**Kick-off: robotic lawn mower for lawns up to 1000 m²**

Our garden dealers keep losing owners of mid-size lawns who want the grass kept short without walking behind a machine. We will build them a battery mower that works by itself inside a buried boundary wire and recharges at a dock. Plan for 20,000 a year.

**Performance**
- Cutting width 180 mm; cutting height 25 to 50 mm, set by hand with the setting readable. Cutter speed 3200 rpm.
- 18 V supply, 2 hours' mowing per charge, slopes to 30%.
- One person carries it: under 9 kg, and within 500 × 400 × 250 mm.

**Dock (existing design)**
- Two sprung pins, 40 mm apart about the centre line and 50 mm above the ground, pressing with 5 N each. It supplies 21 V at 2 A. A full charge may take 3.5 hours.

**Environment and abuse**
- Outdoors all season in sun, rain, sap and clippings; IP44. It must notice rain and go home.
- 200 N on the stop control, 4 N m on the height control at the ends of its range, 250 N pushed against the nose.

**Safety**
- IEC 60335-2-107. Stopping or lifting the machine brings the cutter to rest within 2 s, and only a deliberate start sets it going again. It must notice obstacles and back off.

**Service**
- Battery and blades change with hand tools, without exposing the electronics.

**Cost**
- €190 at the factory gate, with battery, without dock.

We have an assembly plant, a toolroom and a general machine shop. Our regular suppliers cover sheet metal, castings, forgings, plastics, rubber, springs, wire, extrusions, surface treatment, motors, batteries and electronics.

---

**What the lawn asks for**

I start with the hill. At the 9 kg limit the machine weighs 88 N. A 30% slope takes 25 N of that, and I allow 13 N for rolling in grass, so the wheels must push with 38 N. At a wheel radius of 95 mm that is 1.8 N m each, or 3.6 N m if one wheel does all the work in a turn. A geared motor with 2.5 N m rated and 4 N m peak covers both. At 40 rpm it drives at 0.4 m/s.

A 180 mm swath at that speed sweeps 0.072 m²/s, about 520 m² in two hours. Three cycles of mowing and charging in a long day sweep 1.5 times the lawn, which leaves room for overlap.

I budget 40 W on a kept lawn, so two hours need 80 Wh. One string of five 18650 cells holds 45 Wh and falls short. Two strings give 18 V, 5 Ah and 90 Wh, or 2.25 hours.

**Stacking it under 250 mm**

Two driven rear wheels steer by their difference in speed, and the nose rides on casters. A single caster on the centre line would press the grass flat just ahead of the cutter. Two, at 88 mm either side, run at the edges of the swath.

The gearmotors are bought 42 mm planetary units, 86 mm long. They lie in line across the tub and leave 54 mm between their ends. Direct-drive hub motors would need the full 2.5 N m without a reducer, which means more copper and magnet to pay for.

The ten cells lie in one row, 185 mm wide, under the motors. From below I have hatch ribs at 36 mm, the pack from 46 to 67, the tub's floor to 73, the gearboxes from 74 to 116 and the main board at 121. This stack sets the wheel size. With 150 mm wheels everything drops 20 mm, and the hatch ribs drag at 16 mm in grass cut to 25. With 190 mm wheels they only brush the grass at the higher settings.

**A fixed skin**

A shell floating on rubber posts senses bumps directly, but it needs a second structure, clearance all round and its own sensors. I fix the body to the tub and let the controller read bumps from wheel current and the inertial sensor. That saves money, and I pay for it in software and testing. The 250 N push passes into the tub at six screwed towers, 42 N each if shared.

At 20,000 a year injection moulding pays for its tools, and each moulding brings its own bosses, ribs and seats. The visible skins are 3 mm ASA, which keeps its colour in the sun. Tub, lid and hatch are PP-GF30. Motor mounts, caster forks, stop lever and blade disc are PA6-GF30, where strength matters more. All these pieces need draft and even walls.

**Cutting, and changing the height**

Three free-swinging blades on a disc need little power: the motor gives 0.15 N m at 3200 rpm, or 50 W. A rigid bar would take a stone's whole blow on the shaft, while these blades fold back. With pivots at 63 mm the blade corners reach 90 mm, which makes the 180 mm circle. A shield travels with the cutter, and its skirt stays 4 mm below the blades at every setting.

To change height I move only the cutter, about 0.7 kg, and leave the wheels alone. The motor stands in a cup with a thread outside, and a sleeve turned by the knob lifts it. A single-start thread of 5 mm lead needs five turns, which a plain ring of ticks can't show. Three starts with 30 mm lead give 25 mm in 300°, so one ring of six ticks covers the range. Ribs keep the cup from turning. A sprung ball drops into a dimple every 60°, which is every 5 mm. At the end of travel 4 N m becomes 70 N on a stop 57 mm from the axis. The sleeve is acetal, which slides well on the polypropylene cup.

**Keeping the water out**

All the boards except the potted keypad share one sealed room with the motors. Its lid squeezes a 5 mm sponge cord to 3.4 mm on the wall. A folded EPDM bellows closes the gap round the moving cup, and an O-ring seals the sleeve where it leaves the lid.

Each gearmotor sits on a mount that closes a window in the side wall, with an O-ring, a shaft seal and a 6801 bearing. The wheel's middle is 31.5 mm outboard of that bearing. Three times the machine's weight on one wheel, 265 N, bends the shaft with 8.3 N m, about 50 MPa at 11.9 mm diameter, which is easy for 420 stainless. The gearbox's own bearing holds the shaft's other end, and its maker has to confirm it for this load. The 6801 is pressed into the bare mount, whose seat is bored after moulding because a moulded bore is not true enough for the fit. The shaft then slides in and is bonded, so no pressing force crosses the gearbox. The price is that a gearmotor needs a puller to come out.

**Stopping**

A 76 × 49 mm button on straight guides can cock when struck at its edge. Mine rides on a lever hinged 59.5 mm ahead and swings 3.5°, so its middle drops 3.6 mm wherever it is hit. Two springs of about 0.6 N/mm, compressed 7 mm at rest, make that 9 to 13 N. Pads in the well take the 200 N.

A magnet on the lever works Hall switches through the lid, so the stop needs no hole in it. Each caster stem also carries a magnet and drops 8 mm when the nose is lifted. The button, or both casters dropping, clears a latch in each of two channels. Either latch brakes all motors, and only a new start at the keypad sets them again. A broken sensor wire reads as a pressed button or a dropped caster.

**Wiring and putting it together**

No cable runs outside. The cutter's lead has a slack loop for its 25 mm of travel, and combs hold the long leads off the turning sleeve. The keypad's lead has loops on both sides of the lid, so body and lid lift before anything is unplugged.

The tub is the base. Bushes, switch, battery socket and charging contacts go in first, then bellows, guide drum and height unit, then drives, casters and boards. The lid closes on its cord. Panel, cover and body are joined aside and screwed on from below. Shield, disc, battery and hatch follow from underneath, and the wheels go on last.

**Check against the brief**

Three changes named below are not yet in the model that follows: the one under IEC 60335-2-107 holds up its release, the other two only the moulds of the pieces they touch.

- Cutting width 180 mm, height 25 to 50 mm, 3200 rpm, 18 V: met.
- Readable setting: not met. Six equal ticks don't tell 25 mm from 50, so the dial ring needs numbers moulded beside them, and one of its three screws moved off the even spacing, or it could go on with the wrong number at the pointer.
- Size: met, 444 × 359 × 216.5 mm over nose and tail, wheel covers and knob.
- Mass: met, 7.65 kg.
- Run time: to be tested. The 40 W budget gives 2.25 h, but a steady 3 A would give only 1.7 h, and in long grass the controller rests the cutter when its winding gets hot. Before release the mean draw must prove to be under 2.5 A, or the pack needs 18650 cells of higher capacity and the charge time a new sum.
- 1000 m²: to be tested; the swept area allows it, but coverage depends on overlap and run time.
- 30% slope: torque met. Grip to be tested: with an estimated two thirds of the weight on the drive wheels, they need a friction coefficient near 0.7, which wet grass may not give. The tyres need sharper studs of the same height, shaped by pull tests on wet turf; they may scar a soft lawn.
- Dock: met. The plates stand at ±20 mm and are open from 37 to 60 mm above the ground.
- Charge: 5 Ah at 2 A is 2.5 h, about 3 h with the taper; to be tested.
- IP44: to be tested, with a leak test on every machine.
- Sun, sap and clippings: to be tested over a season; if dried sap holds a caster stem up, its bushes need more play.
- Rain: two stainless pins on top sense it; threshold to be tested.
- Boundary wire: a board in the nose serves to sense it; staying inside and finding the dock are to be tested.
- 200 N, 4 N m and 250 N: load paths provided; to be tested.
- Cutter at rest in 2 s: estimated 1.5 s through brake resistors; to be tested.
- Deliberate restart: met by the latches for the button and a lifted nose, and for the tail grip once it has its bar; after a lift by one side, or by the tail without the grip, it rests on the controller, to be tested.
- IEC 60335-2-107: to be tested. The weak case is lifting by the tail grip, which leaves the casters loaded, so the inertial sensor must catch it. That is too little where a hand is meant to lift: the grip needs a sprung bar that clears both latches as the button does, at the cost of one more sensor board. A lift by one side drops only one caster, which clears no latch, and has to be tested too; if the controller doesn't stop the cutter in time, one caster must be enough to clear them.
- Obstacles: to be tested; this is the risk I took with the fixed body. If bumps go unnoticed, the nose needs a sprung bumper with switches.
- Battery and blades: met, four hatch screws and one screw per blade, all from below, while the sealed room stays shut.
- €190: not costed; suppliers' quotes have to be added up before tools are ordered. The fixed body, gearmotors that are stock but for their shafts, and moulded structure serve it.

design.py (build123d, millimetres) builds the pieces and their assembly, and ends with product, the parts list, where each made piece names the folder of its shop programs. Its other words: bodies: what moves as one, the first standing still; joins: how the copies of a body hold; joints: a tree, each at 0 in the pose drawn; holds_by: the pair that keeps a setting, or hand, or load; lifted: off the floor for this move; stops: copies that meet at the end of a range; couples: gears, screws, belts and cables; followers: pushed along until they touch; rolls: how it runs on the floor; springs: their two ends; cables: drawn only; order: each copy with the way it comes from, and how far; show: about six seconds of the product at work; along: threaded on before the wire is fixed; in_place: wound, tied or threaded where it sits; yearly: how many are made in a year; spec: the ratings, loads, sizes and flows of such a product; turn: leaves its place by turning; drives: what moves each axis. Part 1 of 3:

FILE: design.py
"""Robotic lawn mower for 1000 m2: 18 V, 180 mm cut, 25 to 50 mm high. The nose points to -x; the drive axle stands over x = 0."""

from functools import cache
from math import cos, hypot, radians, sin, tan

from build123d import *


# Axes
WHEEL_R = 95  # over the studs; also the height of the axle
WHEEL_Y, WHEEL_W = 141, 36  # inner face and width of a drive wheel
CUTTER_X = -130  # knob, height unit and blade disc
CUT_LOW, CUT, CUT_HIGH = 25, 40, 50  # cutting height: least, as set, most
CASTER = (-250, 88)  # swivel axis
CASTER_R, CASTER_W, TRAIL, CASTER_DROP = 27, 26, 15, 8
CASTER_TURN = -50
BAR_LEFT, BAR_RIGHT = 243.5, 181.5

# Mouldings and their screws
DRAFT = 0.6
WALL = 3.0
THIN = 2.5
WALL_R, THIN_R, SEAT_R = WALL / 2, THIN / 2, 0.75  # inside corners: between walls, between thin walls, and where another piece sits close
BIG_PILOT, BIG_CLEAR, BIG_BOSS, BIG_DEPTH = 3.2, 4.5, 9, 12  # thread-forming screw 3.9 x 13
SMALL_PILOT, SMALL_CLEAR, SMALL_BOSS, SMALL_DEPTH = 2.4, 3.4, 6.6, 8.6  # thread-forming screw 2.9 x 9.5
M4_CLEAR = 4.5

# Skins. A ring runs from the nose to the tail along one side, as (x, y, z); the other side is its mirror image.
SKIN = 3.0  # wall of body, cover and panel
SEAM = 0.5  # gap between two skins
SKIRT_Z, TAIL_Z = 32, 88  # lower edge of the body before and behind the wheels
UPSTAND_Z = 132  # the body rises so far under the nose of the cover
DECK = [(-360, 107), (-333, 112), (-300, 118), (-235, 123), (-186, 126), (-152, 129), (-137, 133), (-125, 141), (-114, 153), (-100, 166), (-86, 177),
        (-71, 185), (-56, 191), (-35, 194), (-10, 192), (20, 186), (45, 181), (70, 178), (125, 176)]  # seam between body and cover, from the side
ARCH = [(-109, SKIRT_Z), (-106, 85), (-102, 122), (-97, 142), (-89, 157), (-77, 170), (-60, 180), (-35, 184), (-12, 179), (12, 158), (30, 122), (38, TAIL_Z)]
HULL_FOOT = [(-339, 0, 24), (-333, 45, 24), (-320, 84, 24), (-299, 113, 24), (-270, 133, 24), (-231, 145, 24), (-188, 151, 24), (-152, 154, 24), (-124, 155, 24), (-98, 154, 24),
             (-68, 146, 24), (-35, 137, 24), (5, 133.5, 24), (46, 130, 24), (76, 112, 24), (97, 62, 24), (104, 0, 24)]
HULL_WAIST = [(-338, 0, 70), (-332, 45, 70), (-319, 83, 70), (-298, 112, 70), (-269, 132, 70), (-231, 144, 70), (-188, 150, 70), (-152, 153, 72), (-124, 154, 80), (-98, 152, 92),
              (-68, 144, 104), (-35, 135, 110), (4, 131.5, 110), (44, 126.5, 110), (73, 107, 110), (94, 60, 110), (101, 0, 110)]
HULL_CHEST = [(-337, 0, 92), (-331, 44, 92), (-318, 82, 93), (-297, 111, 94), (-269, 131, 95), (-231, 143, 97), (-188, 149, 99), (-152, 152, 101), (-124, 152, 112), (-98, 150, 132),
              (-68, 143, 148), (-36, 134, 154), (1, 129.5, 152), (38, 120, 150), (66, 100, 149), (85, 58, 150), (92, 0, 150)]
HULL_SHOULDER = [(-336, 0, 107), (-330, 43, 108), (-317, 81, 110), (-297, 109, 113), (-269, 130, 116), (-231, 142, 119), (-188, 148, 122), (-152, 150, 125), (-122, 151, 137), (-96, 148, 163),
                 (-68, 142, 180), (-38, 133, 186), (-4, 126, 182), (29, 115, 175), (55, 95, 170), (71, 55, 170), (76, 0, 170)]
HULL_TOP = [(-330, 0, 118), (-324, 41, 119), (-312, 76, 121), (-294, 103, 124), (-266, 123, 127), (-230, 135, 130), (-188, 140, 133), (-153, 142, 136), (-127, 143, 149), (-101, 140, 174),
            (-72, 136, 192), (-40, 131, 200), (-9, 123, 197), (18, 109, 191), (38, 87, 186), (47, 49, 185), (50, 0, 185)]
SKIRT_FOOT = [(-347, 0, 26), (-342, 46, 26), (-328, 88, 26), (-306, 119, 26), (-276, 141, 26), (-244, 151, 26), (-218, 156, 26), (-201, 158, 26), (-186, 159, 26), (-168, 161, 26), (-140, 162, 26), (-92, 164, 26)]
SKIRT_CREASE = [(-346, 0, 78), (-341, 46, 79), (-327, 87, 80), (-305, 118, 81), (-275, 140, 82), (-244, 150, 82), (-218, 155, 82), (-201, 157, 83), (-186, 158, 84), (-168, 160, 84), (-140, 161, 84), (-92, 163, 85)]
SKIRT_BROW = [(-345.5, 0, 80), (-340.5, 46, 81), (-326.5, 87, 82), (-304.5, 118, 83), (-274.5, 139.5, 84), (-244, 149.5, 84), (-218, 154.5, 85), (-201, 155, 96), (-186, 155, 111), (-168, 156, 118), (-140, 157, 120), (-92, 158, 122)]
SKIRT_LEDGE = [(-334, 0, 95), (-329, 43, 96), (-316, 81, 97), (-296, 109, 98), (-269, 128, 100), (-241, 138, 101), (-218, 142, 104), (-203, 144, 111), (-189, 145, 120), (-169, 146, 124), (-140, 148, 125), (-92, 148, 127)]
TAIL_X, TAIL_LEAN, TAIL_BOW = 92, 5, 310  # the flat of the tail: place at its lower edge, lean and radius in plan
PAD_PROUD = 6  # the raised field on that flat
PAD_ROOT = [(104, 60), (97, 100), (89, 130), (73, 152), (43, 161), (0, 162)]  # its outline as (y, z), inside the tail
PAD_FACE = [(76, 60), (70, 92), (63, 110), (53, 120), (32, 124), (0, 125)]  # and behind it
COVER_LIP = [(-332, 0, 117), (-326, 42, 119), (-314, 77, 121), (-295, 105, 124), (-267, 125, 127), (-230, 137, 129), (-188, 142, 131), (-154, 144, 135), (-128, 145, 147), (-101, 142, 172),
             (-72, 138, 190), (-40, 134, 199), (-8, 126, 197), (22, 113, 191), (44, 91, 186), (54, 52, 185), (57, 0, 185)]
COVER_BELLY = [(-315, 0, 139), (-310, 33, 140), (-301, 62, 141), (-286, 85, 143), (-260, 103, 147), (-226, 114, 152), (-187, 120, 157), (-154, 124, 162), (-127, 126, 172), (-101, 123, 186),
               (-73, 119, 197), (-43, 115, 204), (-15, 109, 201), (11, 97, 196), (29, 77, 192), (38, 43, 192), (40, 0, 192)]
COVER_RIDGE = [(-291, 0, 157), (-289, 22, 157), (-284, 41, 156), (-273, 58, 157), (-251, 74, 160), (-220, 85, 166), (-186, 91, 173), (-154, 96, 181), (-126, 99, 189), (-100, 100, 196),
               (-74, 99, 202), (-47, 96, 207), (-22, 91, 205), (0, 81, 200), (14, 62, 197), (21, 33, 198), (23, 0, 198)]
COVER_SILL = [(-262, 0, 155), (-261, 19, 155), (-258, 36, 155), (-251, 53, 156), (-236, 67, 159), (-212, 77, 165), (-183, 83, 172), (-153, 88, 179), (-126, 90, 186), (-100, 90, 192),
              (-76, 88, 196), (-52, 85, 198), (-30, 80, 197), (-10, 70, 194), (3, 54, 193), (11, 29, 193), (13, 0, 193)]
PANEL_EDGE_Z = [161, 161, 161, 162, 164, 168, 174, 180, 187, 193, 197, 199, 198, 196, 195, 195, 195]  # over the sill
PANEL_BELLY = [(-228, 0, 179), (-227, 16, 179), (-224, 30, 178), (-217, 45, 178), (-205, 57, 178), (-188, 66, 179), (-166, 72, 182), (-143, 76, 186), (-121, 77, 190), (-98, 76, 195),
               (-75, 74, 199), (-52, 71, 200), (-31, 67, 199), (-12, 60, 197), (1, 47, 197), (9, 26, 197), (11, 0, 197)]
PANEL_NECK = [(-192, 0, 189), (-191, 12, 189), (-188, 24, 189), (-182, 35, 188), (-173, 46, 188), (-162, 54, 188), (-148, 60, 189), (-132, 63, 191), (-115, 62, 193), (-96, 59, 197),
              (-75, 57, 200), (-53, 55, 201), (-33, 53, 201), (-15, 49, 199), (-2, 40, 198), (6, 23, 198), (8, 0, 198)]
PANEL_RIM = [(-182, 0, 201), (-181, 10, 201), (-178, 20, 201), (-173, 29, 201), (-165, 38, 201), (-156, 45, 201), (-144, 50, 201), (-130, 52, 201), (-114, 51, 201), (-95, 49, 202),
             (-75, 47, 204), (-53, 46, 206), (-34, 44, 206), (-18, 41, 205), (-6, 34, 203), (1, 20, 202), (3, 0, 202)]
CREST = [(-290, 199), (-220, 199), (-160, 199), (-120, 199), (-95, 199), (-70, 202), (-45, 204), (-20, 203), (5, 200), (40, 194)]  # top of the panel, from the side
CREST_SAG = 1.2  # at both ends the top is thicker by so much, which leaves room for a radius between the wells and the rim
PANEL_HEM = [(-290, 148), (-216, 148), (-119, 176), (-98, 176), (-60, 184), (40, 184)]  # its lower edge, inside the cover

# Fittings of the skins. An outline lists the corners of one side as (x, y, radius).
BODY_OPENING = [(-307, 40, 30), (-272, 100, 30), (-205, 123, 60), (-110, 123, 40), (-45, 105, 40), (22, 92, 12), (26, 56, 4), (51.6, 56, 4)]  # under the cover
BODY_SCREWS = [(-311, 56, 100), (-180, 132, 110), (51, 108, 131)]  # body to tub, with the height of the joint
PILOT_TOWER, PILOT_H = 1, 2.5  # this pair of towers locates the body
COVER_SCREWS = [(-317, 20, 111), (-262, 112, 117), (-158, 132, 124), (-30, 116, 190), (35, 82, 178)]  # cover to body
PANEL_SCREWS = [(-227, 82, 151), (-109, 99, 179), (-37, 90, 187)]  # panel to cover
SCREW_CUP = 8.6  # the sunken seats for the cover's bosses
DOCK_NOTCH_W, DOCK_NOTCH_Z = 36, 60  # lets the dock reach the contacts
SIGN_COUNT, SIGN_W, SIGN_Z, SIGN_DEEP = 8, 15, 97, 0.2  # the row of square fields on the tail
POD = [(23.5, 0, 150), (21, 36, 100), (15, 65, 4), (53, 63, 8), (56.6, 0, 400)]  # raised surround of the keypad
POD_TOP, POD_BLEND = [(0, 198), (22, 198.6), (38, 196), (56, 190.5), (70, 184)], 2
KEYPAD_X, KEYPAD_L, KEYPAD_W, KEYPAD_Z = 40, 25, 82, 189
KEYS_Y, KEY_L, KEY_W = (-11.5, 12, 26.5), 11, 7
LAMPS, LAMP_D = [(-5, -32), (3, -32), (-5, -24), (3, -24)], 3.4
FILM_T, MAT_T, MAT_H = 0.3, 1.2, 4.0
KEY_BOARD_L, KEY_BOARD_W, KEY_BOARD_X, KEY_SCREW_Y = 21, 104, 37.5, 47
DAM_Z, DAM_T, RESIN_Z = 176, 1.6, 176.8  # the wall round the keypad board, and the level of the resin in it
WELL_Z = 189  # floor of the panel's three wells
DRAIN_D, DRAINS = 5, [(-173, 0), (-130, 43), (-20, 12)]  # in the wells of dial and sensor insert
DIAL_D, DIAL_Z, DIAL_SCREW_R = 96, 199, 39.5
KNOB_D, KNOB_RIM_Z, KNOB_CROWN_Z, GRIP_W, GRIP_Z, GRIP_R = 61, 204, 207, 11.5, 216.5, 5
JOURNAL_D, KNOB_HEX, KNOB_HEX_H, KNOB_WEBS_X, DRIVE_HEX, UMBRELLA_D = 18, 15, 12, (17, 23), 15, 38
JOURNAL_PLAY, HEX_KEY = 1.2, 0.49  # the knob floats to meet the sleeve; one corner of each hexagon is cut back to this part of its width
STOP_X, STOP_L, STOP_W, STOP_R, STOP_Z = -52.5, 49, 76, 15, 209.5
STOP_HEM, STOP_POST_Y, STOP_POST_D, STOP_POST_HOLE, STOP_SWING = 7, 22, 7, 8.6, 0.8  # the well leaves room behind the button for its swing
HINGE_X, HINGE_Z, STOP_TURN = -112, 182, 3.5  # the button rides on a lever under the panel, and goes down by so many degrees
ARM_Y, ARM_W, ARM_RIB, TRUNNION_D, TRUNNION_Y, HINGE_SCREW_Y = 29.5, 9, 7, 5, 34.8, 39
STOP_MAGNET_X, STOP_MAGNET_Z, STOP_MAGNET_D, STOP_MAGNET_H = -33, 174, 6, 4
STOP_DRAINS = [(-73.5, 7, 40), (-33, 10, 40)]  # place, length and width of the windows under the button's skirt
STOP_SPRING = dict(wire=0.9, outer=12.5, active_coils=6, free_length=25, fitted_length=STOP_Z - THIN - WELL_Z)
INSERT_X, INSERT_L, INSERT_W, INSERT_Z, INSERT_SCREWS_Y = -11.5, 23, 53, 203, (2, 18)
RAIN_Y, RAIN_D, RAIN_HEAD = (-16, -8), 2.5, 4
RAIN_L, RAIN_BOSS, RAIN_BOSS_Z, RAIN_THREAD, RAIN_PITCH = 22, 5.5, 185.5, 6, 0.45  # the pins end in M2.5 under the panel

# Drive wheel
TREAD_R, STUDS, STUD_ROOT, STUD_TIP = 88, 18, 9, 4.4
RIM_R, RIM_T, RIM_KEYS = 84, 3.7, 9  # under the tyre
CAP_R, CAP_T, CAP_DOME, CAP_GAP = 81, 2.2, 2.5, 0.4  # the red wheel cover
BAR_W, BAR_FROM = 18, 38  # the black bar, and the centre of its round end
HOOKS, HOOK_R, HOOK_W, HOOK_T, BARB = 4, 68, 10, 1.8, 0.7
AXLE_D, AXLE_END, AXLE_FLATS, HUB_L, WEB_T, SPOKES = 12, 11.9, 10, 19.5, 3.5, 8  # the shaft is a tenth thinner beyond the bearing's seat

# Gearmotor and its mount
GEAR_D, GEAR_L, MOTOR_L, GEAR_PILOT, GEAR_PCD = 42, 46, 40, 22, 35
MOUNT_Y, MOUNT_T, MOUNT_HUB, MOUNT_L = 113, 4, 27, 25
MOUNT_SCREWS = [(x, z) for x in (-31, 31) for z in (-14, 14)]
WINDOW_D, COLLAR_D, MOUNT_RING = 43.4, 51.6, 46  # opening in the tub, its collar, bore of the O-ring
BEARING_AT, SEAL_AT, BEARING_SEAT = 12, 18, 20.95  # bored for a press on bearing 6801
AXLE_SEAT = AXLE_D - 0.03  # slides into the bearing's bore, and is bonded there

# Tub
FLOOR_TOP, FLOOR_T, RIM_Z = 73, 3.5, 126  # the floor, and the top of the sealed room
FLOOR_Z, FLOOR_R = FLOOR_TOP - FLOOR_T, FLOOR_T / 2
TUB = [(-341.5, 0, 270), (-327.5, 88, 85), (-273, 141, 90), (-190, 153, 400), (-114, 156, 6), (-99, 135, 6), (-46, 135, 4), (-42, 104.7, 4), (38.5, 104.7, 1.5), (39, 131, 4), (57, 126, 30),
       (73, 110, 20), (79, 92, 4), (87, 84, 4), (95, 48, 280), (98.5, 0, 280)]
TUB_HEM = [(-360, 24), (-238.5, 24), (-237, 30), (-110, 30), (-102, 23), (-54, 23), (-50, 47), (68, 47), (89, 52), (120, 52)]  # lower edge, from the side
TUB_TOP = [(-401, FLOOR_TOP), (37.5, FLOOR_TOP), (38.5, TAIL_Z + 1), (140, TAIL_Z + 1)]  # upper edge, from the side
COMB_Y, COMB_Z = (0, 30, 58, 86, 100), 17  # teeth under the nose
HANDLE_W, HANDLE_Z, FINS_Y, FIN_Z = 57, 69, (0, 21, 49), 65  # the grip under the tail and its five fins
ROOM = [(-288, 45, 14), (-210, 104, 30), (42, 104, 12), (75, 50, 14)]  # the sealed room
ROOM_WALL = 3.5
LID_SCREWS = [(-298, 0), (-279, 65), (-196, 114), (-120, 114), (-54, 114), (63, 89)]
LID_JOINT_Z, TOWER_D, TOWER_BORE = 114, 13, 8.4
BAY = [(-25, 95, 5), (45, 95, 5)]  # battery bay
BAY_Z, HATCH_SEAL_T, HATCH_SEAL_W, HATCH_SQUEEZE, HATCH_RIB = 48.6, 4, 4.2, 1.3, 7  # closed-cell foam
HATCH_SCREWS = [(-35, 70), (55, 74)]
BATTERY_X, CELL_D, CELL_L, CELLS, BATTERY_H, PAD_T = 10, 18.4, 68, 10, 20.8, 4  # 18650 cells
BATTERY_LEAD, PLUG_L, PLUG_W, PLUG_H, PLUG_WALL, PLUG_SOCKET_H = (33, 0), 6, 12, 10, 2, 16  # the pack plugs itself in as it is pushed home
SWITCH_AT, SWITCH_HOLE, SWITCH_PANEL, SWITCH_GASKET = (61.2, 35), 20, 2, 0.8  # the gasket is 1 thick when free
SWITCH_POCKET, SWITCH_Z = 25.2, FLOOR_Z + 10  # the rocker lies in a pocket, where the fingers in the grip don't reach it
COMB_SLOTS_Y, LEADS_Z = (69, 82), 112
CONTACT_X, CONTACT_Y, CONTACT_W, CONTACT_T, CONTACT_REACH, CONTACT_BEND, CONTACT_H = -325.5, 20, 16, 1, 13, 1, 36
STUD_X, STUD_Z, STUD_L, STUD_BOSS, STUD_RING = -288.5, 93, 16, 15, 6  # a stud takes each contact through the room's front wall
STEM_D, BUSH_D, BUSH_L, BUSH_FLANGE, CASTER_TOWER_Z = 8, 10, 7.5, 15, 92
STEM_Z, FORK_Z, FORK_TOP, FORK_GAP, FORK_T, PIN_D = 57.5, 59.5, 66.5, 32, 3.4, 6
STEM_GROOVE, PIN_GROOVE = 7, 5  # DIN 6799
CLIPS = {7: (14, 0.9), 5: (11, 0.7)}  # outside and thickness by groove
LIFT_MAGNET_D, LIFT_MAGNET_BORE, LIFT_MAGNET_H, LIFT_MAGNET_Z = 15, 6, 5, 103.5  # a ring on the stem, between a shoulder and a clip
DROP_SEAT = LIFT_MAGNET_Z + LIFT_MAGNET_H + 0.1 + CLIPS[PIN_GROOVE][1]

# Lid
LID_T, CORD_D, CORD_SQUEEZE, GROOVE_W, LIP_Z = 3.0, 5, 1.6, 4.6, 123  # the groove grips the sponge cord
LID_Z = RIM_Z + CORD_D - CORD_SQUEEZE
DROP_SPRING = dict(wire=0.55, outer=9, active_coils=8, free_length=36, fitted_length=round(LID_Z - DROP_SEAT, 1))  # between the lid and each caster's stem
DOME = [(-182, 30, 25), (-140, 72, 30), (-95, 95, 30), (38, 95, 12), (64, 46, 14)]
DOME_Z, DOME_DRAFT, SPLASH_Y = 167, 5, 101
GROMMET_AT, GROMMET_HOLE, KEY_LEAD_D = (-4, 44), 16, 3.2  # the keypad lead's plug passes the hole
VENT_AT, VENT_HOLE = (-225, 18), 12

# Boards
BOARD_T, BOARD_CORNER, BOARD_HOLE = 1.6, 2, 3.2
MAIN_AT, MAIN_SIZE, MAIN_HOLES = (-10, 0, 121), (100, 170), [(x, y) for x in (-42, 42) for y in (-72, 72)]
NOSE_AT, NOSE_SIZE, NOSE_HOLES = (-258, 0, 84), (24, 88), [(5, -38), (5, 38)]
HALL_SIZE, STOP_BOARD_SIZE, HALL_HOLES = (32, 20), (32, 28), [(-11.5, -3), (11.5, -3)]
LIFT_REACH, LIFT_Z, LIFT_TURN = 25.3, 109, 37  # behind the wall beside each caster stem: 9 mT on the ground, none when the caster has dropped; the magnet's north pole points down
STOP_BOARD_Z = DOME_Z - LID_T - 2 - BOARD_T  # its switches see 9 mT at rest and 29 mT when the button is down; the magnet's south pole points down
SENSOR_Y, HALL_SOCKET, NOSE_SOCKET = 7, (0, -4), (3, 0)
KEY_PADS, KEY_CHIP = {"main": (-3.5, 27), "rain": (-3.5, -10)}, (1, 5)
MAIN_SOCKETS = {"battery": (30, 0), "main switch": (33, 58), "left motor": (30, -38), "right motor": (30, 38), "cutter": (-24, -30), "charge": (-38, -59), "left lift": (-26, -77),
                "right lift": (-26, 77), "boundary": (-40, 58), "stop": (-44, 9), "keypad": (-6, 18)}
SOCKET_H = 8

# Height unit and cutter
LEAD, STARTS, THREAD_ROOT, THREAD_CREST, THREAD_H = 30, 3, 7.4, 3.7, 3.2
THREAD_KEY = 1  # one lug and one groove are so much narrower, so that the sleeve goes on in one way only
CUP_R, CUP_Z, CUP_FLOOR, CUP_TOP, THREAD_Z = 37, CUT + 16, 4, CUT + 110, CUT + 72
CUP_RIB_W, CUP_RIB_Z, CABLE_Z, PLAY = 6, CUT + 34, CUT + 67, 0.3
CUTTER_D, CUTTER_L, CUTTER_PILOT, CUTTER_PCD, SPINDLE_D, SPINDLE_FLAT = 48, 50, 22, 32, 8, 3.5
CUTTER_RING, RING_DEEP = 40, 1.55  # the O-ring under the motor lies outside its screws; depth of the groove for a 2 mm cord
WELL_R, WELL_TOP, BELLOWS_T, LIP_GAP = 52, 85, 1.2, 1.2
BEAD_D, BEAD_GAP, NECK_R, NECK_H = 2.5, 2, 35.5, 5.4  # each end of the bellows has a bead, squeezed between two rings
DRUM_Z, DRUM_TOP, DRUM_R, DRUM_SCREW_R, GUIDE_H = WELL_TOP + LIP_GAP, 124, 44, 62.5, 9.5
SLEEVE_R, SLEEVE_FLANGE_R, SLEEVE_TOP, LUG_Z, LUG_ARC = 41, 55, 163.5, 129, 50
SPIGOT_D, SPIGOT_H = 24, 12
SEAL_CORD, GLAND_D, GLAND_Z, GLAND_H = 3, 28.8, 165.7, 4  # the O-ring under the knob
DETENT_R, DETENT_TURN, BALL_D, DIMPLE_D, STEP = 51, 60, 6, 4.5, 5
DETENT_Z = DRUM_TOP - (BALL_D ** 2 - DIMPLE_D ** 2) ** 0.5 / 2
DETENT_SPRING = dict(wire=0.6, outer=5.6, active_coils=8, free_length=19.5, fitted_length=15.5)
DETENT_SEAT = DETENT_Z - 2  # the ball sits in the top coil
DETENT_FLOOR = DETENT_SEAT - DETENT_SPRING["fitted_length"]
END_STOP_TURN, END_STOP_ARC = 250, 20
SHIELD_R, SHIELD_SCREW_R, SHIELD_Z = 97, 29, CUT - 4  # the skirt reaches below the blades at every height
SLOT_W, SLOT_Z, SLOTS, SLOT_PITCH = 9, CUT + 5, 13, 9  # the comb in its front lets the grass stand up
DISC_R, DISC_Z, BLADE_R, BLADES = 73, CUT + 1, 63, 3
HUB_D, HUB_FLANGE, HUB_T, HUB_LOW, HUB_HIGH, HUB_BREAK, HUB_SCREW_R, SET_SCREW_Z = 18, 40, 5, 2.5, 11.5, 0.4, 14.5, 8.3
BLADE_L, BLADE_W, BLADE_T, BLADE_HOLE, BLADE_EYE, BEVEL = 35, 18, 0.6, 5.8, 8.5, 20


def ring(half, closed_by_line=False):
    """A smooth outline through the points of one side and their mirror images."""
    sides = []
    for side in (1, -1):
        points = [Vector(x, side * y, z) for x, y, z in half]
        last = points[-1] - points[-2] if closed_by_line else Vector(0, -points[-2].Y, 0)
        sides.append(Edge.make_spline(points, [Vector(0, points[1].Y, 0), last], parameters=list(range(len(half))), scale=False))
    return Wire(sides + ([Edge.make_line(sides[0] @ 1, sides[1] @ 1)] if closed_by_line else []))


def along(half, k):
    """The way a ring runs at its k-th point."""
    x, y, z = half[k]
    if abs(y) < 1e-6:
        return Vector(0, 1 if k == 0 else -1, 0)
    return (Vector(half[min(k + 1, len(half) - 1)]) - Vector(half[k - 1])).normalized()


def level(half, z, inset=0.0, draft=0.0):
    """The ring laid flat at z and set in; with draft it also narrows by that angle as it rises."""
    flat = []
    for k, (x, y, high) in enumerate(half):
        way = along(half, k)
        step = Vector(way.Y, -way.X, 0).normalized() * (inset + (z - high) * tan(radians(draft)))
        flat.append((x + step.X, y + step.Y, z))
    return flat


def sunk(rings, depth):
    """The same rings, depth under their surface; the first and the last stay flat."""
    deeper = []
    for i, half in enumerate(rings):
        row = []
        for k, point in enumerate(half):
            rises = [Vector(rings[j + 1][k]) - Vector(rings[j][k]) for j in (i - 1, i) if 0 <= j < len(rings) - 1]
            a, b = (along(half, k).cross(rise).normalized() for rise in (rises[0], rises[-1]))
            moved = Vector(point) + (a + b) * (depth / (1 + a.dot(b)))
            row.append((moved.X, moved.Y, point[2] - depth if i in (0, len(rings) - 1) else moved.Z))
        deeper.append(row)
    return deeper


def plug(rings, creases, depth=0.0, open_tail=False):
    """A solid lofted through rings, from a flat foot to a flat top, with a sharp line at the rings that creases counts."""
    wires = [ring(half, open_tail) for half in (sunk(rings, depth) if depth else rings)]
    ends = [0, *creases, len(rings) - 1]
    faces = [face for a, b in zip(ends, ends[1:]) for face in Shell.make_loft(wires[a:b + 1], ruled=b - a == 1).faces()]
    return Solid(Shell([*faces, Face(wires[0]), Face(wires[-1])])).fix()


def shrunk(half, z, factor, about):
    return [(about + (x - about) * factor, y * factor, z) for x, y, _ in half]


def under(line, lift=0.0):
    """All that lies under a line in the side view, which is first moved square to itself by lift."""
    points = []
    for k, (x, z) in enumerate(line):
        (x0, z0), (x1, z1) = line[max(k - 1, 0)], line[min(k + 1, len(line) - 1)]
        run = hypot(x1 - x0, z1 - z0)
        points.append((x - lift * (z1 - z0) / run, z + lift * (x1 - x0) / run))
    with BuildPart() as room:
        with BuildSketch(Plane.XZ.offset(-250)):
            with BuildLine():
                Spline(*points)
                Polyline(points[-1], (points[-1][0], -50), (points[0][0], -50), points[0])
            make_face()
        extrude(amount=500)
    return room.part


def prism(half, z0, z1, inset=0.0):
    return Solid.extrude(Face(ring(level(half, z0, inset))), (0, 0, z1 - z0))


def both(points):
    """The places on one side, and their mirror images."""
    return [(x, side * y, *rest) for x, y, *rest in points for side in ((1, -1) if y else (1,))]


def polar(r, angle):
    return r * cos(radians(angle)), r * sin(radians(angle))


def around(r, count, first=0):
    return [polar(r, first + 360 * k / count) for k in range(count)]


def outline(half, z, inset=0.0, least=0.5):
    """A closed outline of lines and arcs at height z, set in by inset; a corner that this tightens keeps the least radius."""
    corners = half + [(x, -y, r) for x, y, r in half[::-1] if y]
    arcs = []
    for k, (x, y, r) in enumerate(corners):
        here = Vector(x, y, z)
        a = (here - Vector(*corners[k - 1][:2], z)).normalized()
        b = (Vector(*corners[(k + 1) % len(corners)][:2], z) - here).normalized()
        hand = 1 if a.cross(b).Z < 0 else -1
        na, nb = Vector(a.Y, -a.X, 0), Vector(b.Y, -b.X, 0)
        mitre, r = (na + nb) / (1 + a.dot(b)), max(r - hand * inset, least)
        centre = here + mitre * (inset + hand * r)
        arcs.append(Edge.make_three_point_arc(*(centre - way * (hand * r) for way in (na, mitre.normalized(), nb))))
    return Wire([edge for a, b in zip(arcs, arcs[1:] + arcs[:1]) for edge in (a, Edge.make_line(a @ 1, b @ 0))])


def drafted(half, z0, z1, inset=0.0, draft=DRAFT, least=0.5):
    """A block on that outline, which narrows from z0 toward z1."""
    return Solid.make_loft([outline(half, z0, inset, least), outline(half, z1, inset + abs(z1 - z0) * tan(radians(draft)), least)], ruled=True)


def at_height(edges, z):
    return edges.filter_by(lambda edge: all(abs((edge @ u).Z - z) < 1e-4 for u in (0, 0.3, 1)))


def upright(edges):
    return edges.filter_by(lambda edge: abs((edge % 0.5).Z) > 0.9)


def inside_corners(part):
    """The edges along which two faces meet in a hollow."""
    normals, corners = {}, ShapeList()
    for face in part.faces():
        for edge in face.edges():
            normal = face.normal_at(edge @ 0.5)
            if normal.cross(normals.setdefault(edge, normal)).dot(edge % 0.5) < -0.5:
                corners.append(edge)
    return corners


def edges_at(part, points):
    """The edge that passes nearest to each point."""
    return [part.edges().filter_by(lambda edge: edge.length > WALL).sort_by(lambda edge: edge.distance_to(point))[0] for point in points]


def rounded(block, z, r):
    """The block with its edge at height z rounded. Cut away, it leaves a pocket with that radius round its floor."""
    return block.fillet(r, at_height(block.edges(), z))


def footed(block, z, r, lean=0.0):
    """A wall, rib or boss with a radius round its root, where it stands on a floor or hangs from one at height z. The floor may lean about x."""
    box = block.bounding_box()
    low = z - 3 if box.center().Z > z else z
    floor = slab(box.size.X + 4 * r, box.size.Y + 4 * r, low, low + 3, tuple(box.center())[:2]).rotate(Axis((0, 0, z), (1, 0, 0)), lean)
    joined = block + floor
    return joined.fillet(r, inside_corners(joined)) - floor


def oblong(x, length, width, r):
    return [(x - length / 2, width / 2, r), (x + length / 2, width / 2, r)]


def post(d, root, tip, at=(0, 0), draft=DRAFT):
    """A round post, or the hole that a core pin leaves: d across at its tip, and wider toward its root."""
    plane, h = Plane((*at, root), z_dir=(0, 0, 1 if tip > root else -1)), abs(tip - root)
    return Solid.make_cone(d / 2 + h * tan(radians(draft)), d / 2, h, plane) if draft else Solid.make_cylinder(d / 2, h, plane)


def bore(d, z0, z1, at=(0, 0)):
    return post(d, z0, z1, at, 0)


def pilot(d, mouth, floor, at=(0, 0)):
    """The cored hole for a thread-forming screw or a pressed pin: d across at its mouth."""
    return post(d - 2 * abs(floor - mouth) * tan(radians(DRAFT)), mouth, floor, at)


def rib(a, b, root, tip_a, tip_b=None, t=2.0, draft=DRAFT):
    """A drafted rib between two places in plan, t thick at its root; its tip may slope."""
    a, b, slope = Vector(*a, 0), Vector(*b, 0), tan(radians(draft))
    way = (b - a).normalized()
    across = Vector(-way.Y, way.X, 0)

    def corners(za, zb):
        da, db = abs(za - root) * slope, abs(zb - root) * slope
        ends = [(a + way * da + Vector(0, 0, za), t / 2 - da), (b - way * db + Vector(0, 0, zb), t / 2 - db)]
        return Wire.make_polygon([p + across * w for p, w in ends] + [p - across * w for p, w in ends[::-1]])

    return Solid.make_loft([corners(root, root), corners(tip_a, tip_a if tip_b is None else tip_b)], ruled=True)


def profile_face(profile):
    """The face in the xz plane with corners (r, z). A third size is the radius of that corner."""
    face = Face(Wire.make_polygon([(r, 0, z) for r, z, *_ in profile]))
    for r, z, radius in (corner for corner in profile if len(corner) == 3):
        face = face.fillet_2d(radius, face.vertices().sort_by_distance((r, 0, z))[:1])
    return face


def turned(profile):
    """The solid that a profile sweeps about z."""
    return Solid.revolve(profile_face(profile), 360, Axis.Z)


def sector(profile, middle, arc):
    """A part of such a solid, centred on the angle middle."""
    return Solid.revolve(profile_face(profile), arc, Axis.Z).rotate(Axis.Z, middle - arc / 2)


def helical(profile, middle, arc):
    """The same, rising with the lead of the height thread."""
    wire, turns = profile_face(profile).outer_wire(), [arc * (k / 8 - 0.5) for k in range(9)]
    return Solid.make_loft([wire.moved(Location((0, 0, LEAD * a / 360), middle + a)) for a in turns])


def hexagon(flats, root, tip, draft=DRAFT, keyed=False):
    """keyed: the corner toward +x is cut back."""
    wires = []
    for size, z in ((flats + 2 * abs(tip - root) * tan(radians(draft)), root), (flats, tip)):
        corners, cut = around(size / 3 ** 0.5, 6), HEX_KEY * size
        if keyed:
            corners[:1] = [(cut, side * (size - cut * 3 ** 0.5)) for side in (-1, 1)]
        wires.append(Wire.make_polygon([(x, y, z) for x, y in corners]))
    return Solid.make_loft(wires, ruled=True)


def below(line, lift=0.0):
    """All that lies under a line of straight steps in the side view."""
    corners = [(x, z + lift) for x, z in line] + [(line[-1][0], -50), (line[0][0], -50)]
    return Solid.extrude(Face(Wire.make_polygon([(x, -250, z) for x, z in corners])), (0, 500, 0))


def gap_in_wall(x0, x1, half_width, z, lean):
    """A notch that is open below: half_width at its top z, wider by lean degrees on the way down."""
    wide = half_width + z * tan(radians(lean))
    return Solid.extrude(Face(Wire.make_polygon([(x0, -half_width, z), (x0, half_width, z), (x0, wide, 0), (x0, -wide, 0)])), (x1 - x0, 0, 0))


def tail_flat(depth):
    """All that lies before the flat of the tail."""
    lean = tan(radians(TAIL_LEAN))
    circles = [Wire.make_circle(TAIL_BOW - depth, Plane((TAIL_X - TAIL_BOW - (z - TAIL_Z) * lean, 0, z))).rotate(Axis((TAIL_X - TAIL_BOW - (z - TAIL_Z) * lean, 0, 0), (0, 0, 1)), 180) for z in (0, 250)]
    return Solid.make_loft(circles, ruled=True)


def tail_pad(depth):
    """The raised field on the tail."""
    outlines = []
    for x, half in ((66, PAD_ROOT), (104, PAD_FACE)):
        points = [(x, y - 1.3 * depth * (y > 0) * (k < 4), z - 1.3 * depth * (k > 2) - depth * (k == 0)) for k, (y, z) in enumerate(half)]
        points += [(x, -y, z) for x, y, z in points[-2::-1]]
        outlines.append(Wire([Edge.make_spline(points, parameters=list(range(len(points)))), Edge.make_line(points[-1], points[0])]))
    return Solid.make_loft(outlines, ruled=True) & tail_flat(depth - PAD_PROUD)


@cache
def body_form(depth):
    """The solid shape of the body, depth under its skin."""
    hull = [HULL_FOOT, HULL_WAIST, HULL_CHEST, HULL_SHOULDER, HULL_TOP, shrunk(HULL_TOP, 260, 0.6, -130)]
    skirt = [SKIRT_FOOT, SKIRT_CREASE, SKIRT_BROW, SKIRT_LEDGE, level(SKIRT_LEDGE, 140, 30)]
    with BuildPart() as form:
        add(plug(hull, [3, 4], depth))
        add(under(DECK, -SEAM - depth), mode=Mode.INTERSECT)
        if depth == SKIN:
            fillet(form.faces().filter_by(GeomType.EXTRUSION).edges(), WALL_R)
        add(tail_flat(depth), mode=Mode.INTERSECT)
        add(tail_pad(depth))
        add(plug(skirt, [1, 2, 3], depth, open_tail=True) & Solid.make_box(404, 400, UPSTAND_Z - depth, Plane((-502 + depth, -200, 0))))
        if depth == SKIN:  # the hollow side of the creases at the skirt's brow, the tail's field and the upstand
            fillet(edges_at(form.part, both([SKIRT_BROW[-3]])), WALL_R)
            fillet(edges_at(form.part, [(TAIL_X, 0, PAD_FACE[-1][1] + PAD_PROUD + depth)]), WALL_R)
            fillet(at_height(form.edges(), UPSTAND_Z - depth).filter_by(lambda edge: edge.center().X < HULL_WAIST[6][0]), WALL_R)
    return form.part


def body_hem(lift=0.0):
    """All that lies under the body's lower edge and its wheel arches."""
    arch = [(x + lift * (x + 30) / hypot(x + 30, z - 100), z + lift) for x, z in ARCH]
    with BuildPart() as room:
        with BuildSketch(Plane.XZ):
            with BuildLine():
                Spline(*arch)
                Polyline(arch[-1], (200, TAIL_Z + lift), (200, -50), (-450, -50), (-450, SKIRT_Z + lift), arch[0])
            make_face()
        extrude(amount=250, both=True)
    return room.part


def dock_notch(lift=0.0):
    return gap_in_wall(-400, -320, DOCK_NOTCH_W + lift, DOCK_NOTCH_Z + lift, 10)


def ceiling(form, x, y):
    """The height of a form's top."""
    return max(point.Z for point, _ in form.find_intersection_points(Axis((x, y, 0), (0, 0, 1))))


def make_body():
    bosses, seats = both(BODY_SCREWS), both(COVER_SCREWS)
    with BuildPart(mode=Mode.PRIVATE) as room:
        add(body_form(SKIN))
        # bosses for the screws that come up through the tub's towers, and sunken seats for the cover
        add([post(BIG_BOSS, z + 45, z, (x, y)) for x, y, z in bosses] + [post(SCREW_CUP + 4, z + 16, z - THIN, (x, y)) for x, y, z in seats], mode=Mode.SUBTRACT)
        fillet(room.edges().filter_by(GeomType.BSPLINE).filter_by(lambda edge: edge.is_closed and (edge @ 0).Z > DOME_Z), THIN_R)  # round the seats that hang free under the deck
    with BuildPart(mode=Mode.PRIVATE) as signs:
        with BuildSketch(Plane.YZ.offset(TAIL_X - 10)):
            with Locations((0, SIGN_Z + SIGN_W / 2)), GridLocations(SIGN_W + 1.5, 0, SIGN_COUNT, 1):
                Rectangle(SIGN_W, SIGN_W)
        extrude(amount=30)
        add(tail_flat(SIGN_DEEP - PAD_PROUD), mode=Mode.SUBTRACT)
    with BuildPart() as body:
        add(body_form(0))
        add(drafted(BODY_OPENING, 95, 220, draft=0), mode=Mode.SUBTRACT)
        fillet(inside_corners(body.part).filter_by(lambda edge: edge.length > 200 and (edge @ 0.5).Z > TAIL_Z), WALL_R)  # where skirt, upstand and the tail's field leave the hull
        add(room.part, mode=Mode.SUBTRACT)
        add([body_hem(), dock_notch(), signs.part, *[pilot(BIG_PILOT, z, max(z + BIG_DEPTH, ceiling(body_form(SKIN), x, y) - 1), (x, y)) for x, y, z in bosses],
             *[rounded(post(SCREW_CUP, z + 16, z, (x, y)), z, SEAT_R) + bore(SMALL_CLEAR, z - 4, z + 1, (x, y)) for x, y, z in seats]], mode=Mode.SUBTRACT)
    return body.part


def keypad_pocket(depth=0.0):
    return drafted(oblong(KEYPAD_X + 20, KEYPAD_L + 41, KEYPAD_W + 1, 4), KEYPAD_Z - depth, 215, -depth, -3)


def key_holes(z0, z1, play):
    """Three oval keys and four lamps, about the keypad's centre."""
    with BuildPart() as holes:
        with BuildSketch(Plane.XY.offset(z0)):
            with Locations(*[(0, y) for y in KEYS_Y]):
                SlotOverall(KEY_L + play, KEY_W + play, rotation=90)
            with Locations(*LAMPS):
                Circle((LAMP_D + play) / 2)
        extrude(amount=z1 - z0)
    return holes.part


@cache
def cover_form(depth):
    """The solid shape of the cover, depth under its skin."""
    sill = [(x, y, z) for (x, y, _), (_, _, z) in zip(level(COVER_SILL, 0, 4), COVER_SILL)]
    rings = [level(COVER_LIP, 96, draft=1.5), COVER_LIP, COVER_BELLY, COVER_RIDGE, sill, shrunk(COVER_SILL, 215, 0.3, -125)]
    with BuildPart(mode=Mode.PRIVATE) as pod:
        add(drafted(POD, 178 - depth, 204, depth, 7) & under(POD_TOP, -depth))
        if not depth:
            fillet(pod.faces().sort_by(Axis.Z)[-1].edges(), POD_BLEND)
    with BuildPart() as form:
        add(plug(rings, [1, 3, 4], depth))
        add(pod.part)
        add(keypad_pocket(depth), mode=Mode.SUBTRACT)
    return form.part


def dam(wall):
    """The room for the keypad board and its resin, or that room with its wall."""
    return drafted(oblong(KEY_BOARD_X, KEY_BOARD_L + 2, KEY_BOARD_W + 2, 2.5), DAM_Z, 205, -wall, -DRAFT if wall else DRAFT)


def make_cover():
    bosses = both(COVER_SCREWS + PANEL_SCREWS + [(KEY_BOARD_X, KEY_SCREW_Y, KEYPAD_Z - SKIN - MAT_H)])
    with BuildPart(mode=Mode.PRIVATE) as room:
        add([cover_form(SKIN), under(DECK)])
        add([post(SMALL_BOSS, z + 40, z, (x, y)) for x, y, z in bosses], mode=Mode.SUBTRACT)
        add(dam(DAM_T) - dam(0), mode=Mode.SUBTRACT)
    with BuildPart() as cover:
        add(cover_form(0))
        add(room.part, mode=Mode.SUBTRACT)
        add([prism(COVER_SILL, 120, 230), key_holes(KEYPAD_Z - SKIN - 1, KEYPAD_Z + 1, 0.5).moved(Location((KEYPAD_X, 0))),
             *[pilot(SMALL_PILOT, z, max(z + SMALL_DEPTH, ceiling(cover_form(SKIN), x, y) - 0.5), (x, y)) for x, y, z in bosses]], mode=Mode.SUBTRACT)
    return cover.part


def key_lead_pads():
    """(diameter, x, y) of the leads that are soldered to the keypad board."""
    (x, y), (rain_x, rain_y) = KEY_PADS["main"], KEY_PADS["rain"]
    return [(KEY_LEAD_D, KEY_BOARD_X + x, y), *[(1.2, KEY_BOARD_X + rain_x, rain_y + k * 1.8) for k in (-1, 1)]]


def make_potting():
    """Poured with the cover upside down. The resin between the chip's leads, and what runs on past the board, is left out"""
    top = key_board_place().position.Z
    with BuildPart() as resin:
        add(dam(0) & slab(80, 140, RESIN_Z, top + BOARD_T, (KEY_BOARD_X, 0)))
        add([key_board_place() * part for part in (board((KEY_BOARD_L, KEY_BOARD_W), []), slab(12, 15, -2.6, 0, KEY_CHIP))], mode=Mode.SUBTRACT)
        add([upward(*at, top) * make_tapping_screw(2.9, 9.5) for at in both([(KEY_BOARD_X, KEY_SCREW_Y)])], mode=Mode.SUBTRACT)
        add([bore(d, RESIN_Z, top, (x, y)) for d, x, y in key_lead_pads()], mode=Mode.SUBTRACT)
    return resin.part


def stop_outline():
    return oblong(STOP_X + STOP_SWING / 2, STOP_L + STOP_SWING, STOP_W, STOP_R)


def insert_outline():
    return oblong(INSERT_X, INSERT_L, INSERT_W, INSERT_L / 2 - 1)


@cache
def panel_form(depth):
    """The solid shape of the centre panel, depth under its skin, with the wells of dial, stop button and sensor insert."""
    edge = [(x, y, z) for (x, y, _), z in zip(level(COVER_SILL, 0, SEAM + 0.2), PANEL_EDGE_Z)]
    rings = [level(edge, 130, draft=1), edge, PANEL_BELLY, PANEL_NECK, PANEL_RIM, level(PANEL_RIM, 218, 10)]
    with BuildPart(mode=Mode.PRIVATE) as wells:
        add([post(DIAL_D + 0.4 + 2 * depth, 212, WELL_Z - depth, (CUTTER_X, 0), 1), *[drafted(shape, WELL_Z - depth, 212, -0.3 - depth, -1) for shape in (stop_outline(), insert_outline())]])
        if depth == SKIN:
            fillet(inside_corners(wells.part), THIN_R)  # where their walls run together
        fillet(at_height(wells.edges(), WELL_Z - depth), WALL_R)
    with BuildPart() as form:
        add(plug(rings, [1, 3, 4], depth))
        fillet(edges_at(form.part, both([edge[5] if depth else PANEL_NECK[5]])), WALL_R)
        add(under([(x, z - CREST_SAG) if depth and not HINGE_X < x < 0 else (x, z) for x, z in CREST], -depth), mode=Mode.INTERSECT)
        add(wells.part, mode=Mode.SUBTRACT)
        if depth == SKIN:
            fillet(form.faces().filter_by(GeomType.EXTRUSION).edges(), SEAT_R)
    return form.part


def hinge_screws():
    return both([(HINGE_X, HINGE_SCREW_Y, HINGE_Z - TRUNNION_D / 2 - 0.15)])


def hinge_block(side):
    """Hangs under the dial's well. The lever's trunnion lies in its notch, over a washer."""
    low, r = hinge_screws()[0][2], TRUNNION_D / 2 + 0.15
    root = rib((HINGE_X, side * (ARM_Y + 0.2)), (HINGE_X, side * (HINGE_SCREW_Y + BIG_BOSS / 2)), WELL_Z - SKIN + 0.5, low, t=TRUNNION_D + 5.4)
    with BuildPart() as block:
        add(footed(root.fillet(2.5, upright(root.edges()).sort_by(Axis.Y, reverse=side < 0)[-2:]), WELL_Z - SKIN, THIN_R))
        with BuildSketch(Plane((HINGE_X, side * (TRUNNION_Y + 0.3), HINGE_Z), x_dir=(-side, 0, 0), z_dir=(0, side, 0))):
            Circle(r)
            Polygon((-r, 0), (-r - 0.05, -r - 1), (r + 0.05, -r - 1), (r, 0), align=None)
        extrude(amount=-8, mode=Mode.SUBTRACT)
    return block.part


def stop_pad(side):
    """Ends the button's way: its top slopes as the skirt's edge does when the button is down."""
    ends = [Location((HINGE_X, 0, HINGE_Z), (0, STOP_TURN, 0)) * Location((STOP_X + dx - HINGE_X, 0, WELL_Z + STOP_HEM - HINGE_Z)) for dx in (-6, 6)]
    (x0, _, z0), (x1, _, z1) = (end.position for end in ends)
    y = side * (STOP_W / 2 - 0.6)
    return footed(rib((x0, y), (x1, y), WELL_Z - 0.5, z0, z1, t=4), WELL_Z, THIN_R)


def make_panel():
    posts, pins = both([(STOP_X + STOP_SWING / 4, STOP_POST_Y)]), [(INSERT_X, y) for y in RAIN_Y]
    journal = JOURNAL_D + JOURNAL_PLAY
    holes = [(journal, (CUTTER_X, 0)), *[(SMALL_CLEAR, (CUTTER_X + x, y)) for x, y in around(DIAL_SCREW_R, 3)], *[(SMALL_CLEAR, (INSERT_X, y)) for y in INSERT_SCREWS_Y],
             *[(DRAIN_D, at) for at in both(DRAINS)]]
    with BuildPart() as panel:
        add(panel_form(0))
        add([drafted(oblong(x, 11, 2 * y + 11, 5), z - 6, z, draft=1) for x, y, z in PANEL_SCREWS])  # ears under the cover's bosses
        add(panel_form(SKIN), mode=Mode.SUBTRACT)
        add([*[hinge_block(side) for side in (-1, 1)], *[footed(post(BIG_BOSS - 1, WELL_Z - 0.5, WELL_Z + 5, (x, y)), WELL_Z, SEAT_R) for x, y, _ in hinge_screws()], *[stop_pad(side) for side in (-1, 1)]])
        # collars centre the stop springs, and keep the water in the insert's well off the rain pins
        add([*[post(STOP_POST_HOLE + 1.7, WELL_Z - 0.5, WELL_Z + 1.5, at) for at in posts], *[post(RAIN_BOSS + 3.6, WELL_Z - 0.5, WELL_Z + 3, at) for at in pins]])
        add([*[post(STOP_POST_HOLE, WELL_Z + 2, WELL_Z - SKIN - 0.5, at) for at in posts], *[post(RAIN_BOSS + 1, WELL_Z + 3.5, WELL_Z - SKIN - 0.5, at) for at in pins],
             *[drafted(oblong(x, length, width, 3), WELL_Z + WALL_R, WELL_Z - SKIN - 0.5) for x, length, width in STOP_DRAINS],
             *[pilot(BIG_PILOT, z, z + BIG_DEPTH + 0.6, (x, y)) for x, y, z in hinge_screws()]], mode=Mode.SUBTRACT)
        add(post(journal, WELL_Z - SKIN, WELL_Z - SKIN + 0.6, (CUTTER_X, 0), 45), mode=Mode.SUBTRACT)  # leads the coupler in, and clears the radius at its flange
        add([below(PANEL_HEM), *[bore(d, WELL_Z - SKIN - 0.5, WELL_Z + 0.5, at) for d, at in holes],
             *[bore(SMALL_CLEAR, z - 4, z, (x, y)) for x, y, z in both(PANEL_SCREWS)]], mode=Mode.SUBTRACT)
        ear_roots = inside_corners(panel.part).filter_by(lambda edge: abs(edge.center().Y) > DIAL_D / 2 + WALL)
        fillet([edge for _, _, z in PANEL_SCREWS for edge in at_height(ear_roots, z)], THIN_R)
    return panel.part


def make_dial():
    """The ring round the knob, with a tick for each step of height. z = 0 is the floor of its well."""
    h, steps = DIAL_Z - WELL_Z, (CUT_HIGH - CUT_LOW) // STEP + 1
    with BuildPart() as dial:
        with BuildSketch(Plane.XY.offset(h - THIN)):
            Circle(DIAL_D / 2 - 0.2)
            Circle(KNOB_D / 2 + 0.8, mode=Mode.SUBTRACT)
        extrude(amount=THIN)
        with PolarLocations(DIAL_SCREW_R, 3):
            add(post(SMALL_BOSS, h - 1, 0))
            add(pilot(SMALL_PILOT, 0, h - 2), mode=Mode.SUBTRACT)
        with BuildSketch(Plane.XY.offset(h)):
            with PolarLocations(KNOB_D / 2 + 6, steps):
                Rectangle(6, 1.2)
        extrude(amount=-0.4, mode=Mode.SUBTRACT)
    return dial.part

def knob_form(depth, hub=0):
    """The dome and its grip, depth under the outside. hub: the diameter of a post that is left standing in the dome, with a radius round its root."""
    r, rim, crown, top = KNOB_D / 2 - depth, KNOB_RIM_Z - WELL_Z - depth, KNOB_CROWN_Z - WELL_Z - depth, GRIP_Z - WELL_Z - depth
    with BuildPart(mode=Mode.PRIVATE) as grip:
        add(turned([(0, 0), (r - 0.2, 0), (r - 0.7, top, GRIP_R - depth), (0, top)]))
        add(rib((-r - 5, 0), (r + 5, 0), rim - 1, top + 1, t=GRIP_W + 0.5 - 2 * depth, draft=2), mode=Mode.INTERSECT)
        if depth:
            fillet(at_height(grip.edges(), top).filter_by(lambda edge: edge.length > r), THIN_R)
        if hub:
            add(post(hub + 0.4, top + 1, 1), mode=Mode.SUBTRACT)
    with BuildPart() as form:
        with BuildSketch(Plane.XZ) as dome:
            with BuildLine():
                Polyline((0, crown), (0, 0.3 - depth), (r + 0.2, 0.3 - depth), (r - 0.1, rim))
                TangentArc((0, crown), (r - 0.1, rim), tangent=(1, 0))
            make_face()
            if hub:
                Polygon((0, 1), (hub / 2, 1), (hub / 2 + (top - 1) * tan(radians(DRAFT)), top), (0, top), align=None, mode=Mode.SUBTRACT)
                fillet(dome.vertices().sort_by(Axis.Y)[-2:], THIN_R)
        revolve(axis=Axis.Z)
        add(grip.part)
        if not depth:
            fillet(inside_corners(form.part).filter_by(lambda edge: edge.length > r), THIN_R)
    return form.part


def make_knob():
    """A hexagon socket takes the hand's torque, and a boss inside it the screw. z = 0 is the floor of the dial's well."""
    top = GRIP_Z - WELL_Z
    socket = hexagon(KNOB_HEX - 0.1, 0, top, keyed=True)
    with BuildPart() as knob:
        add(knob_form(0))
        add(knob_form(THIN, hub=KNOB_HEX + 6.4), mode=Mode.SUBTRACT)
        add(socket.fillet(THIN_R, upright(socket.edges())) & knob_form(THIN), mode=Mode.SUBTRACT)
        add([rib((side * x, -GRIP_W / 2 + 1.2), (side * x, GRIP_W / 2 - 1.2), top - 1.5, KNOB_RIM_Z - WELL_Z - 1.5, t=1.6) for x in KNOB_WEBS_X for side in (-1, 1)])  # webs in the grip
        add(post(BIG_BOSS - 0.8, top - 1.5, -1))
        add(pilot(BIG_PILOT, -1, top - 4), mode=Mode.SUBTRACT)
        add(slab(6, 1.6, top - 0.4, top, (KNOB_D / 2 - 12, 0)), mode=Mode.SUBTRACT)  # the tick that points at the dial
    return knob.part


def make_coupler():
    """Holds the knob in the panel, and drops into the sleeve's hexagon in one position when the body is put on. Its flange sheds rain clear of the sleeve's seal.
    z = 0 is the floor of the dial's well."""
    flange, tip = -SKIN - 0.3, SLEEVE_TOP + 2 - WELL_Z
    spigot = hexagon(KNOB_HEX, 0.5, KNOB_HEX_H, keyed=True)
    with BuildPart() as coupler:
        add([footed(post(JOURNAL_D - 0.1, flange, 0.5), flange, THIN_R), spigot.fillet(THIN_R + 0.2, upright(spigot.edges()))])
        add(bore(UMBRELLA_D, flange - THIN, flange))
        add(footed(hexagon(DRIVE_HEX - 0.5, flange - THIN, tip, keyed=True) & turned([(0, tip), (5.4, tip), (9, tip + 5), (9, 0), (0, 0)]), flange - THIN, THIN_R))  # the cone finds the socket
        add([rounded(post(BIG_BOSS + 0.6, KNOB_HEX_H, -1), -1, 0.6), rounded(post(8.4, tip, -1 - WALL), -1 - WALL, 0.45), bore(BIG_CLEAR, -6, 0)], mode=Mode.SUBTRACT)
    return coupler.part


def cross(width, root, tip, at, t=1.8):
    """Two ribs that cross."""
    x, y = at
    return [rib((x - dx, y - dy), (x + dx, y + dy), root, tip, t=t) for dx, dy in ((width / 2, 0), (0, width / 2))]


def make_stop_button():
    """z = 0 is the floor of its well."""
    top, shape, seat = STOP_Z - WELL_Z, oblong(0, STOP_L, STOP_W, STOP_R), HINGE_Z + THIN - WELL_Z
    with BuildPart() as button:
        add(drafted(shape, STOP_HEM, top, draft=1.5))
        fillet(button.edges().group_by(Axis.Z)[-1], 3)
        add(rounded(drafted(shape, STOP_HEM, top - THIN, THIN, 1.5), top - THIN, THIN_R), mode=Mode.SUBTRACT)
        with Locations(*both([(0, STOP_POST_Y)])):
            add([footed(post(STOP_POST_D, top - 1, seat), top - THIN, THIN_R), *cross(STOP_SPRING["outer"] - 2.2, top - 1, top - THIN - 3, (0, 0), 1.4)])
            add(pilot(SMALL_PILOT, seat, top - 4), mode=Mode.SUBTRACT)
        add([rib((2 - STOP_L / 2, y), (STOP_L / 2 - 2, y), top - 1, top - 9, t=1.6) for _, y in both([(0, STOP_POST_Y / 2)])])  # ribs under the palm
        add(cross(STOP_MAGNET_D, top - 1, STOP_MAGNET_Z + STOP_MAGNET_H + 0.1 - WELL_Z, (STOP_MAGNET_X - STOP_X, 0)))  # shuts the magnet in the lever's pocket
    return button.part


def lever_bay(length, width, at):
    return rounded(drafted(oblong(0, length, width, 2), 0, -ARM_RIB, draft=-DRAFT), 0, THIN_R).moved(Location(at))


def make_stop_lever():
    """Carries the button, so that it goes down the same way wherever it is struck. The hinge is the y axis."""
    posts, magnet, floor = both([(STOP_X - HINGE_X, STOP_POST_Y)]), STOP_MAGNET_X - HINGE_X, STOP_MAGNET_Z - HINGE_Z
    front, rear, r, inner = posts[0][0] - 9.5, posts[0][0] + 8, TRUNNION_D / 2, ARM_Y - THIN
    with BuildPart() as lever:
        with BuildSketch():
            with Locations(((rear - r) / 2, 0)):
                RectangleRounded(rear + r, 2 * ARM_Y, 2)
            with Locations(((rear + magnet) / 2, 0)):
                Rectangle(magnet - rear, 8)
            with Locations((front - rear, 0)):
                RectangleRounded(2 * rear, 2 * (ARM_Y - ARM_W), 5, mode=Mode.SUBTRACT)
        extrude(amount=THIN)
        # a frame of webs under the plate: one along each arm, two across, and one out to the magnet
        add(drafted(oblong(rear / 2, rear, 2 * ARM_Y, 2), 0, -ARM_RIB))
        add(lever_bay(front + 8, 2 * inner, (front / 2 - 2.5, 0)), mode=Mode.SUBTRACT)
        add([lever_bay(11, inner - 1, at) for at in both([(posts[0][0], (inner + 1) / 2)])], mode=Mode.SUBTRACT)
        add(footed(rib((rear - 0.8, 0), (magnet - 3.5, 0), 0, 1 - ARM_RIB, t=1.8), 0, SEAT_R))
        add([Solid.make_cylinder(r, TRUNNION_Y - ARM_Y + ARM_W, Plane((0, side * (ARM_Y - ARM_W), 0), z_dir=(0, side, 0))) for side in (-1, 1)])
        with Locations(*posts):  # seats for the button's posts; their rims stop the lever under the panel
            add(post(STOP_POST_HOLE + 3.6, THIN - 0.5, WELL_Z - SKIN - HINGE_Z))
            add([post(STOP_POST_D + 0.2, 6, THIN), bore(SMALL_CLEAR, 0, THIN)], mode=Mode.SUBTRACT)
        with Locations((magnet, 0)):
            add([post(STOP_MAGNET_D + 4, 0, floor - 1), post(STOP_MAGNET_D + 4.1, 0, THIN)])
            add([post(STOP_MAGNET_D + 0.15, THIN, floor), bore(3, floor - 1, floor)], mode=Mode.SUBTRACT)
    return lever.part


def make_sensor_insert():
    """The oval behind the stop button, with the two rain pins. z = 0 is the floor of its well."""
    top, shape = INSERT_Z - WELL_Z, oblong(0, INSERT_L, INSERT_W, INSERT_L / 2 - 1)
    with BuildPart() as insert:
        add(drafted(shape, top - 7, top, draft=1.5))
        fillet(insert.edges().group_by(Axis.Z)[-1], 0.8)
        add(rounded(drafted(shape, top - 7, top - THIN, 2, 1.5), top - THIN, THIN_R), mode=Mode.SUBTRACT)
        with Locations(*[(0, y) for y in INSERT_SCREWS_Y]):
            add(post(SMALL_BOSS - 0.6, top - 1, 0))
            add(pilot(SMALL_PILOT, 0, top - 3), mode=Mode.SUBTRACT)
        with Locations(*[(0, y) for y in RAIN_Y]):
            add(post(RAIN_BOSS, top - 1, RAIN_BOSS_Z - WELL_Z))
            add([bore(RAIN_D - 0.02, top, top - 8), post(RAIN_D + 0.1, RAIN_BOSS_Z - WELL_Z, top - 8)], mode=Mode.SUBTRACT)
        with BuildSketch(Plane.XY.offset(top)):  # a shallow field where drops gather
            with Locations((0, 12)):
                RectangleRounded(9, 12, 2.5)
        extrude(amount=-0.6, mode=Mode.SUBTRACT)
    return insert.part


def rain_pin_profile():
    r, head = RAIN_D / 2, RAIN_HEAD / 2
    return [(0, -RAIN_L), (r - 0.3, -RAIN_L), (r, 0.5 - RAIN_L), (r, 0), (head, 0), (head, 0.8), (head - 0.4, 1.5), (head - 1.1, 2), (0, 2)]


def make_rain_pin():
    with BuildPart() as pin:
        add(turned(rain_pin_profile()))
    return pin.part


def make_keypad_film():
    with BuildPart() as film:
        with BuildSketch():
            RectangleRounded(KEYPAD_L, KEYPAD_W, 3.5)
        extrude(amount=FILM_T)
        add(key_holes(-1, 1, 0.5), mode=Mode.SUBTRACT)
    return film.part


def mat_outline():
    return oblong(KEY_BOARD_X - KEYPAD_X + 0.5, KEY_BOARD_L - 2, KEYPAD_W - 4, 3)


def make_key_mat():
    """Keys and lamp windows; its rim is bonded under the cover and stands on the keypad board. z = 0 is the board's top."""
    shape = mat_outline()
    with BuildPart() as mat:
        add(drafted(shape, 0, MAT_H, draft=1))
        add(drafted(shape, 0, MAT_H - MAT_T, 1.4, 1), mode=Mode.SUBTRACT)
        add(key_holes(MAT_H, MAT_H + SKIN + 1.2, 0))
        fillet(mat.edges().group_by(Axis.Z)[-1], 0.6)
        add([bore(3, 1.8, MAT_H - MAT_T, (0, y)) for y in KEYS_Y])
    return mat.part


def sides():
    """The mounting faces of the two gearmotors, z outward."""
    return [Plane((0, side * MOUNT_Y, WHEEL_R), x_dir=(1, 0, 0), z_dir=(0, side, 0)) for side in (-1, 1)]


def hall_places():
    x, y, z = Vector(*CASTER, LIFT_Z) + Vector(*polar(LIFT_REACH, LIFT_TURN - 90))
    return [Location((x, -y, z), (0, 0, 180 - LIFT_TURN)), Location((x, y, z), (0, 0, LIFT_TURN))]


def board_posts():
    """(x, y, z) of each seat for a board in the tub."""
    places = [(Location(MAIN_AT), MAIN_HOLES), (Location(NOSE_AT), NOSE_HOLES), *[(place, HALL_HOLES) for place in hall_places()]]
    return [tuple((place * Location(hole)).position) for place, holes in places for hole in holes]


def towers():
    """(x, y, z) of each tower through which a screw goes up into the lid or the body."""
    return both([(x, y, LID_JOINT_Z) for x, y in LID_SCREWS] + BODY_SCREWS)


def tub_window():
    """The opening for a gearmotor, along z from its mounting face."""
    return post(WINDOW_D, 30, -14)
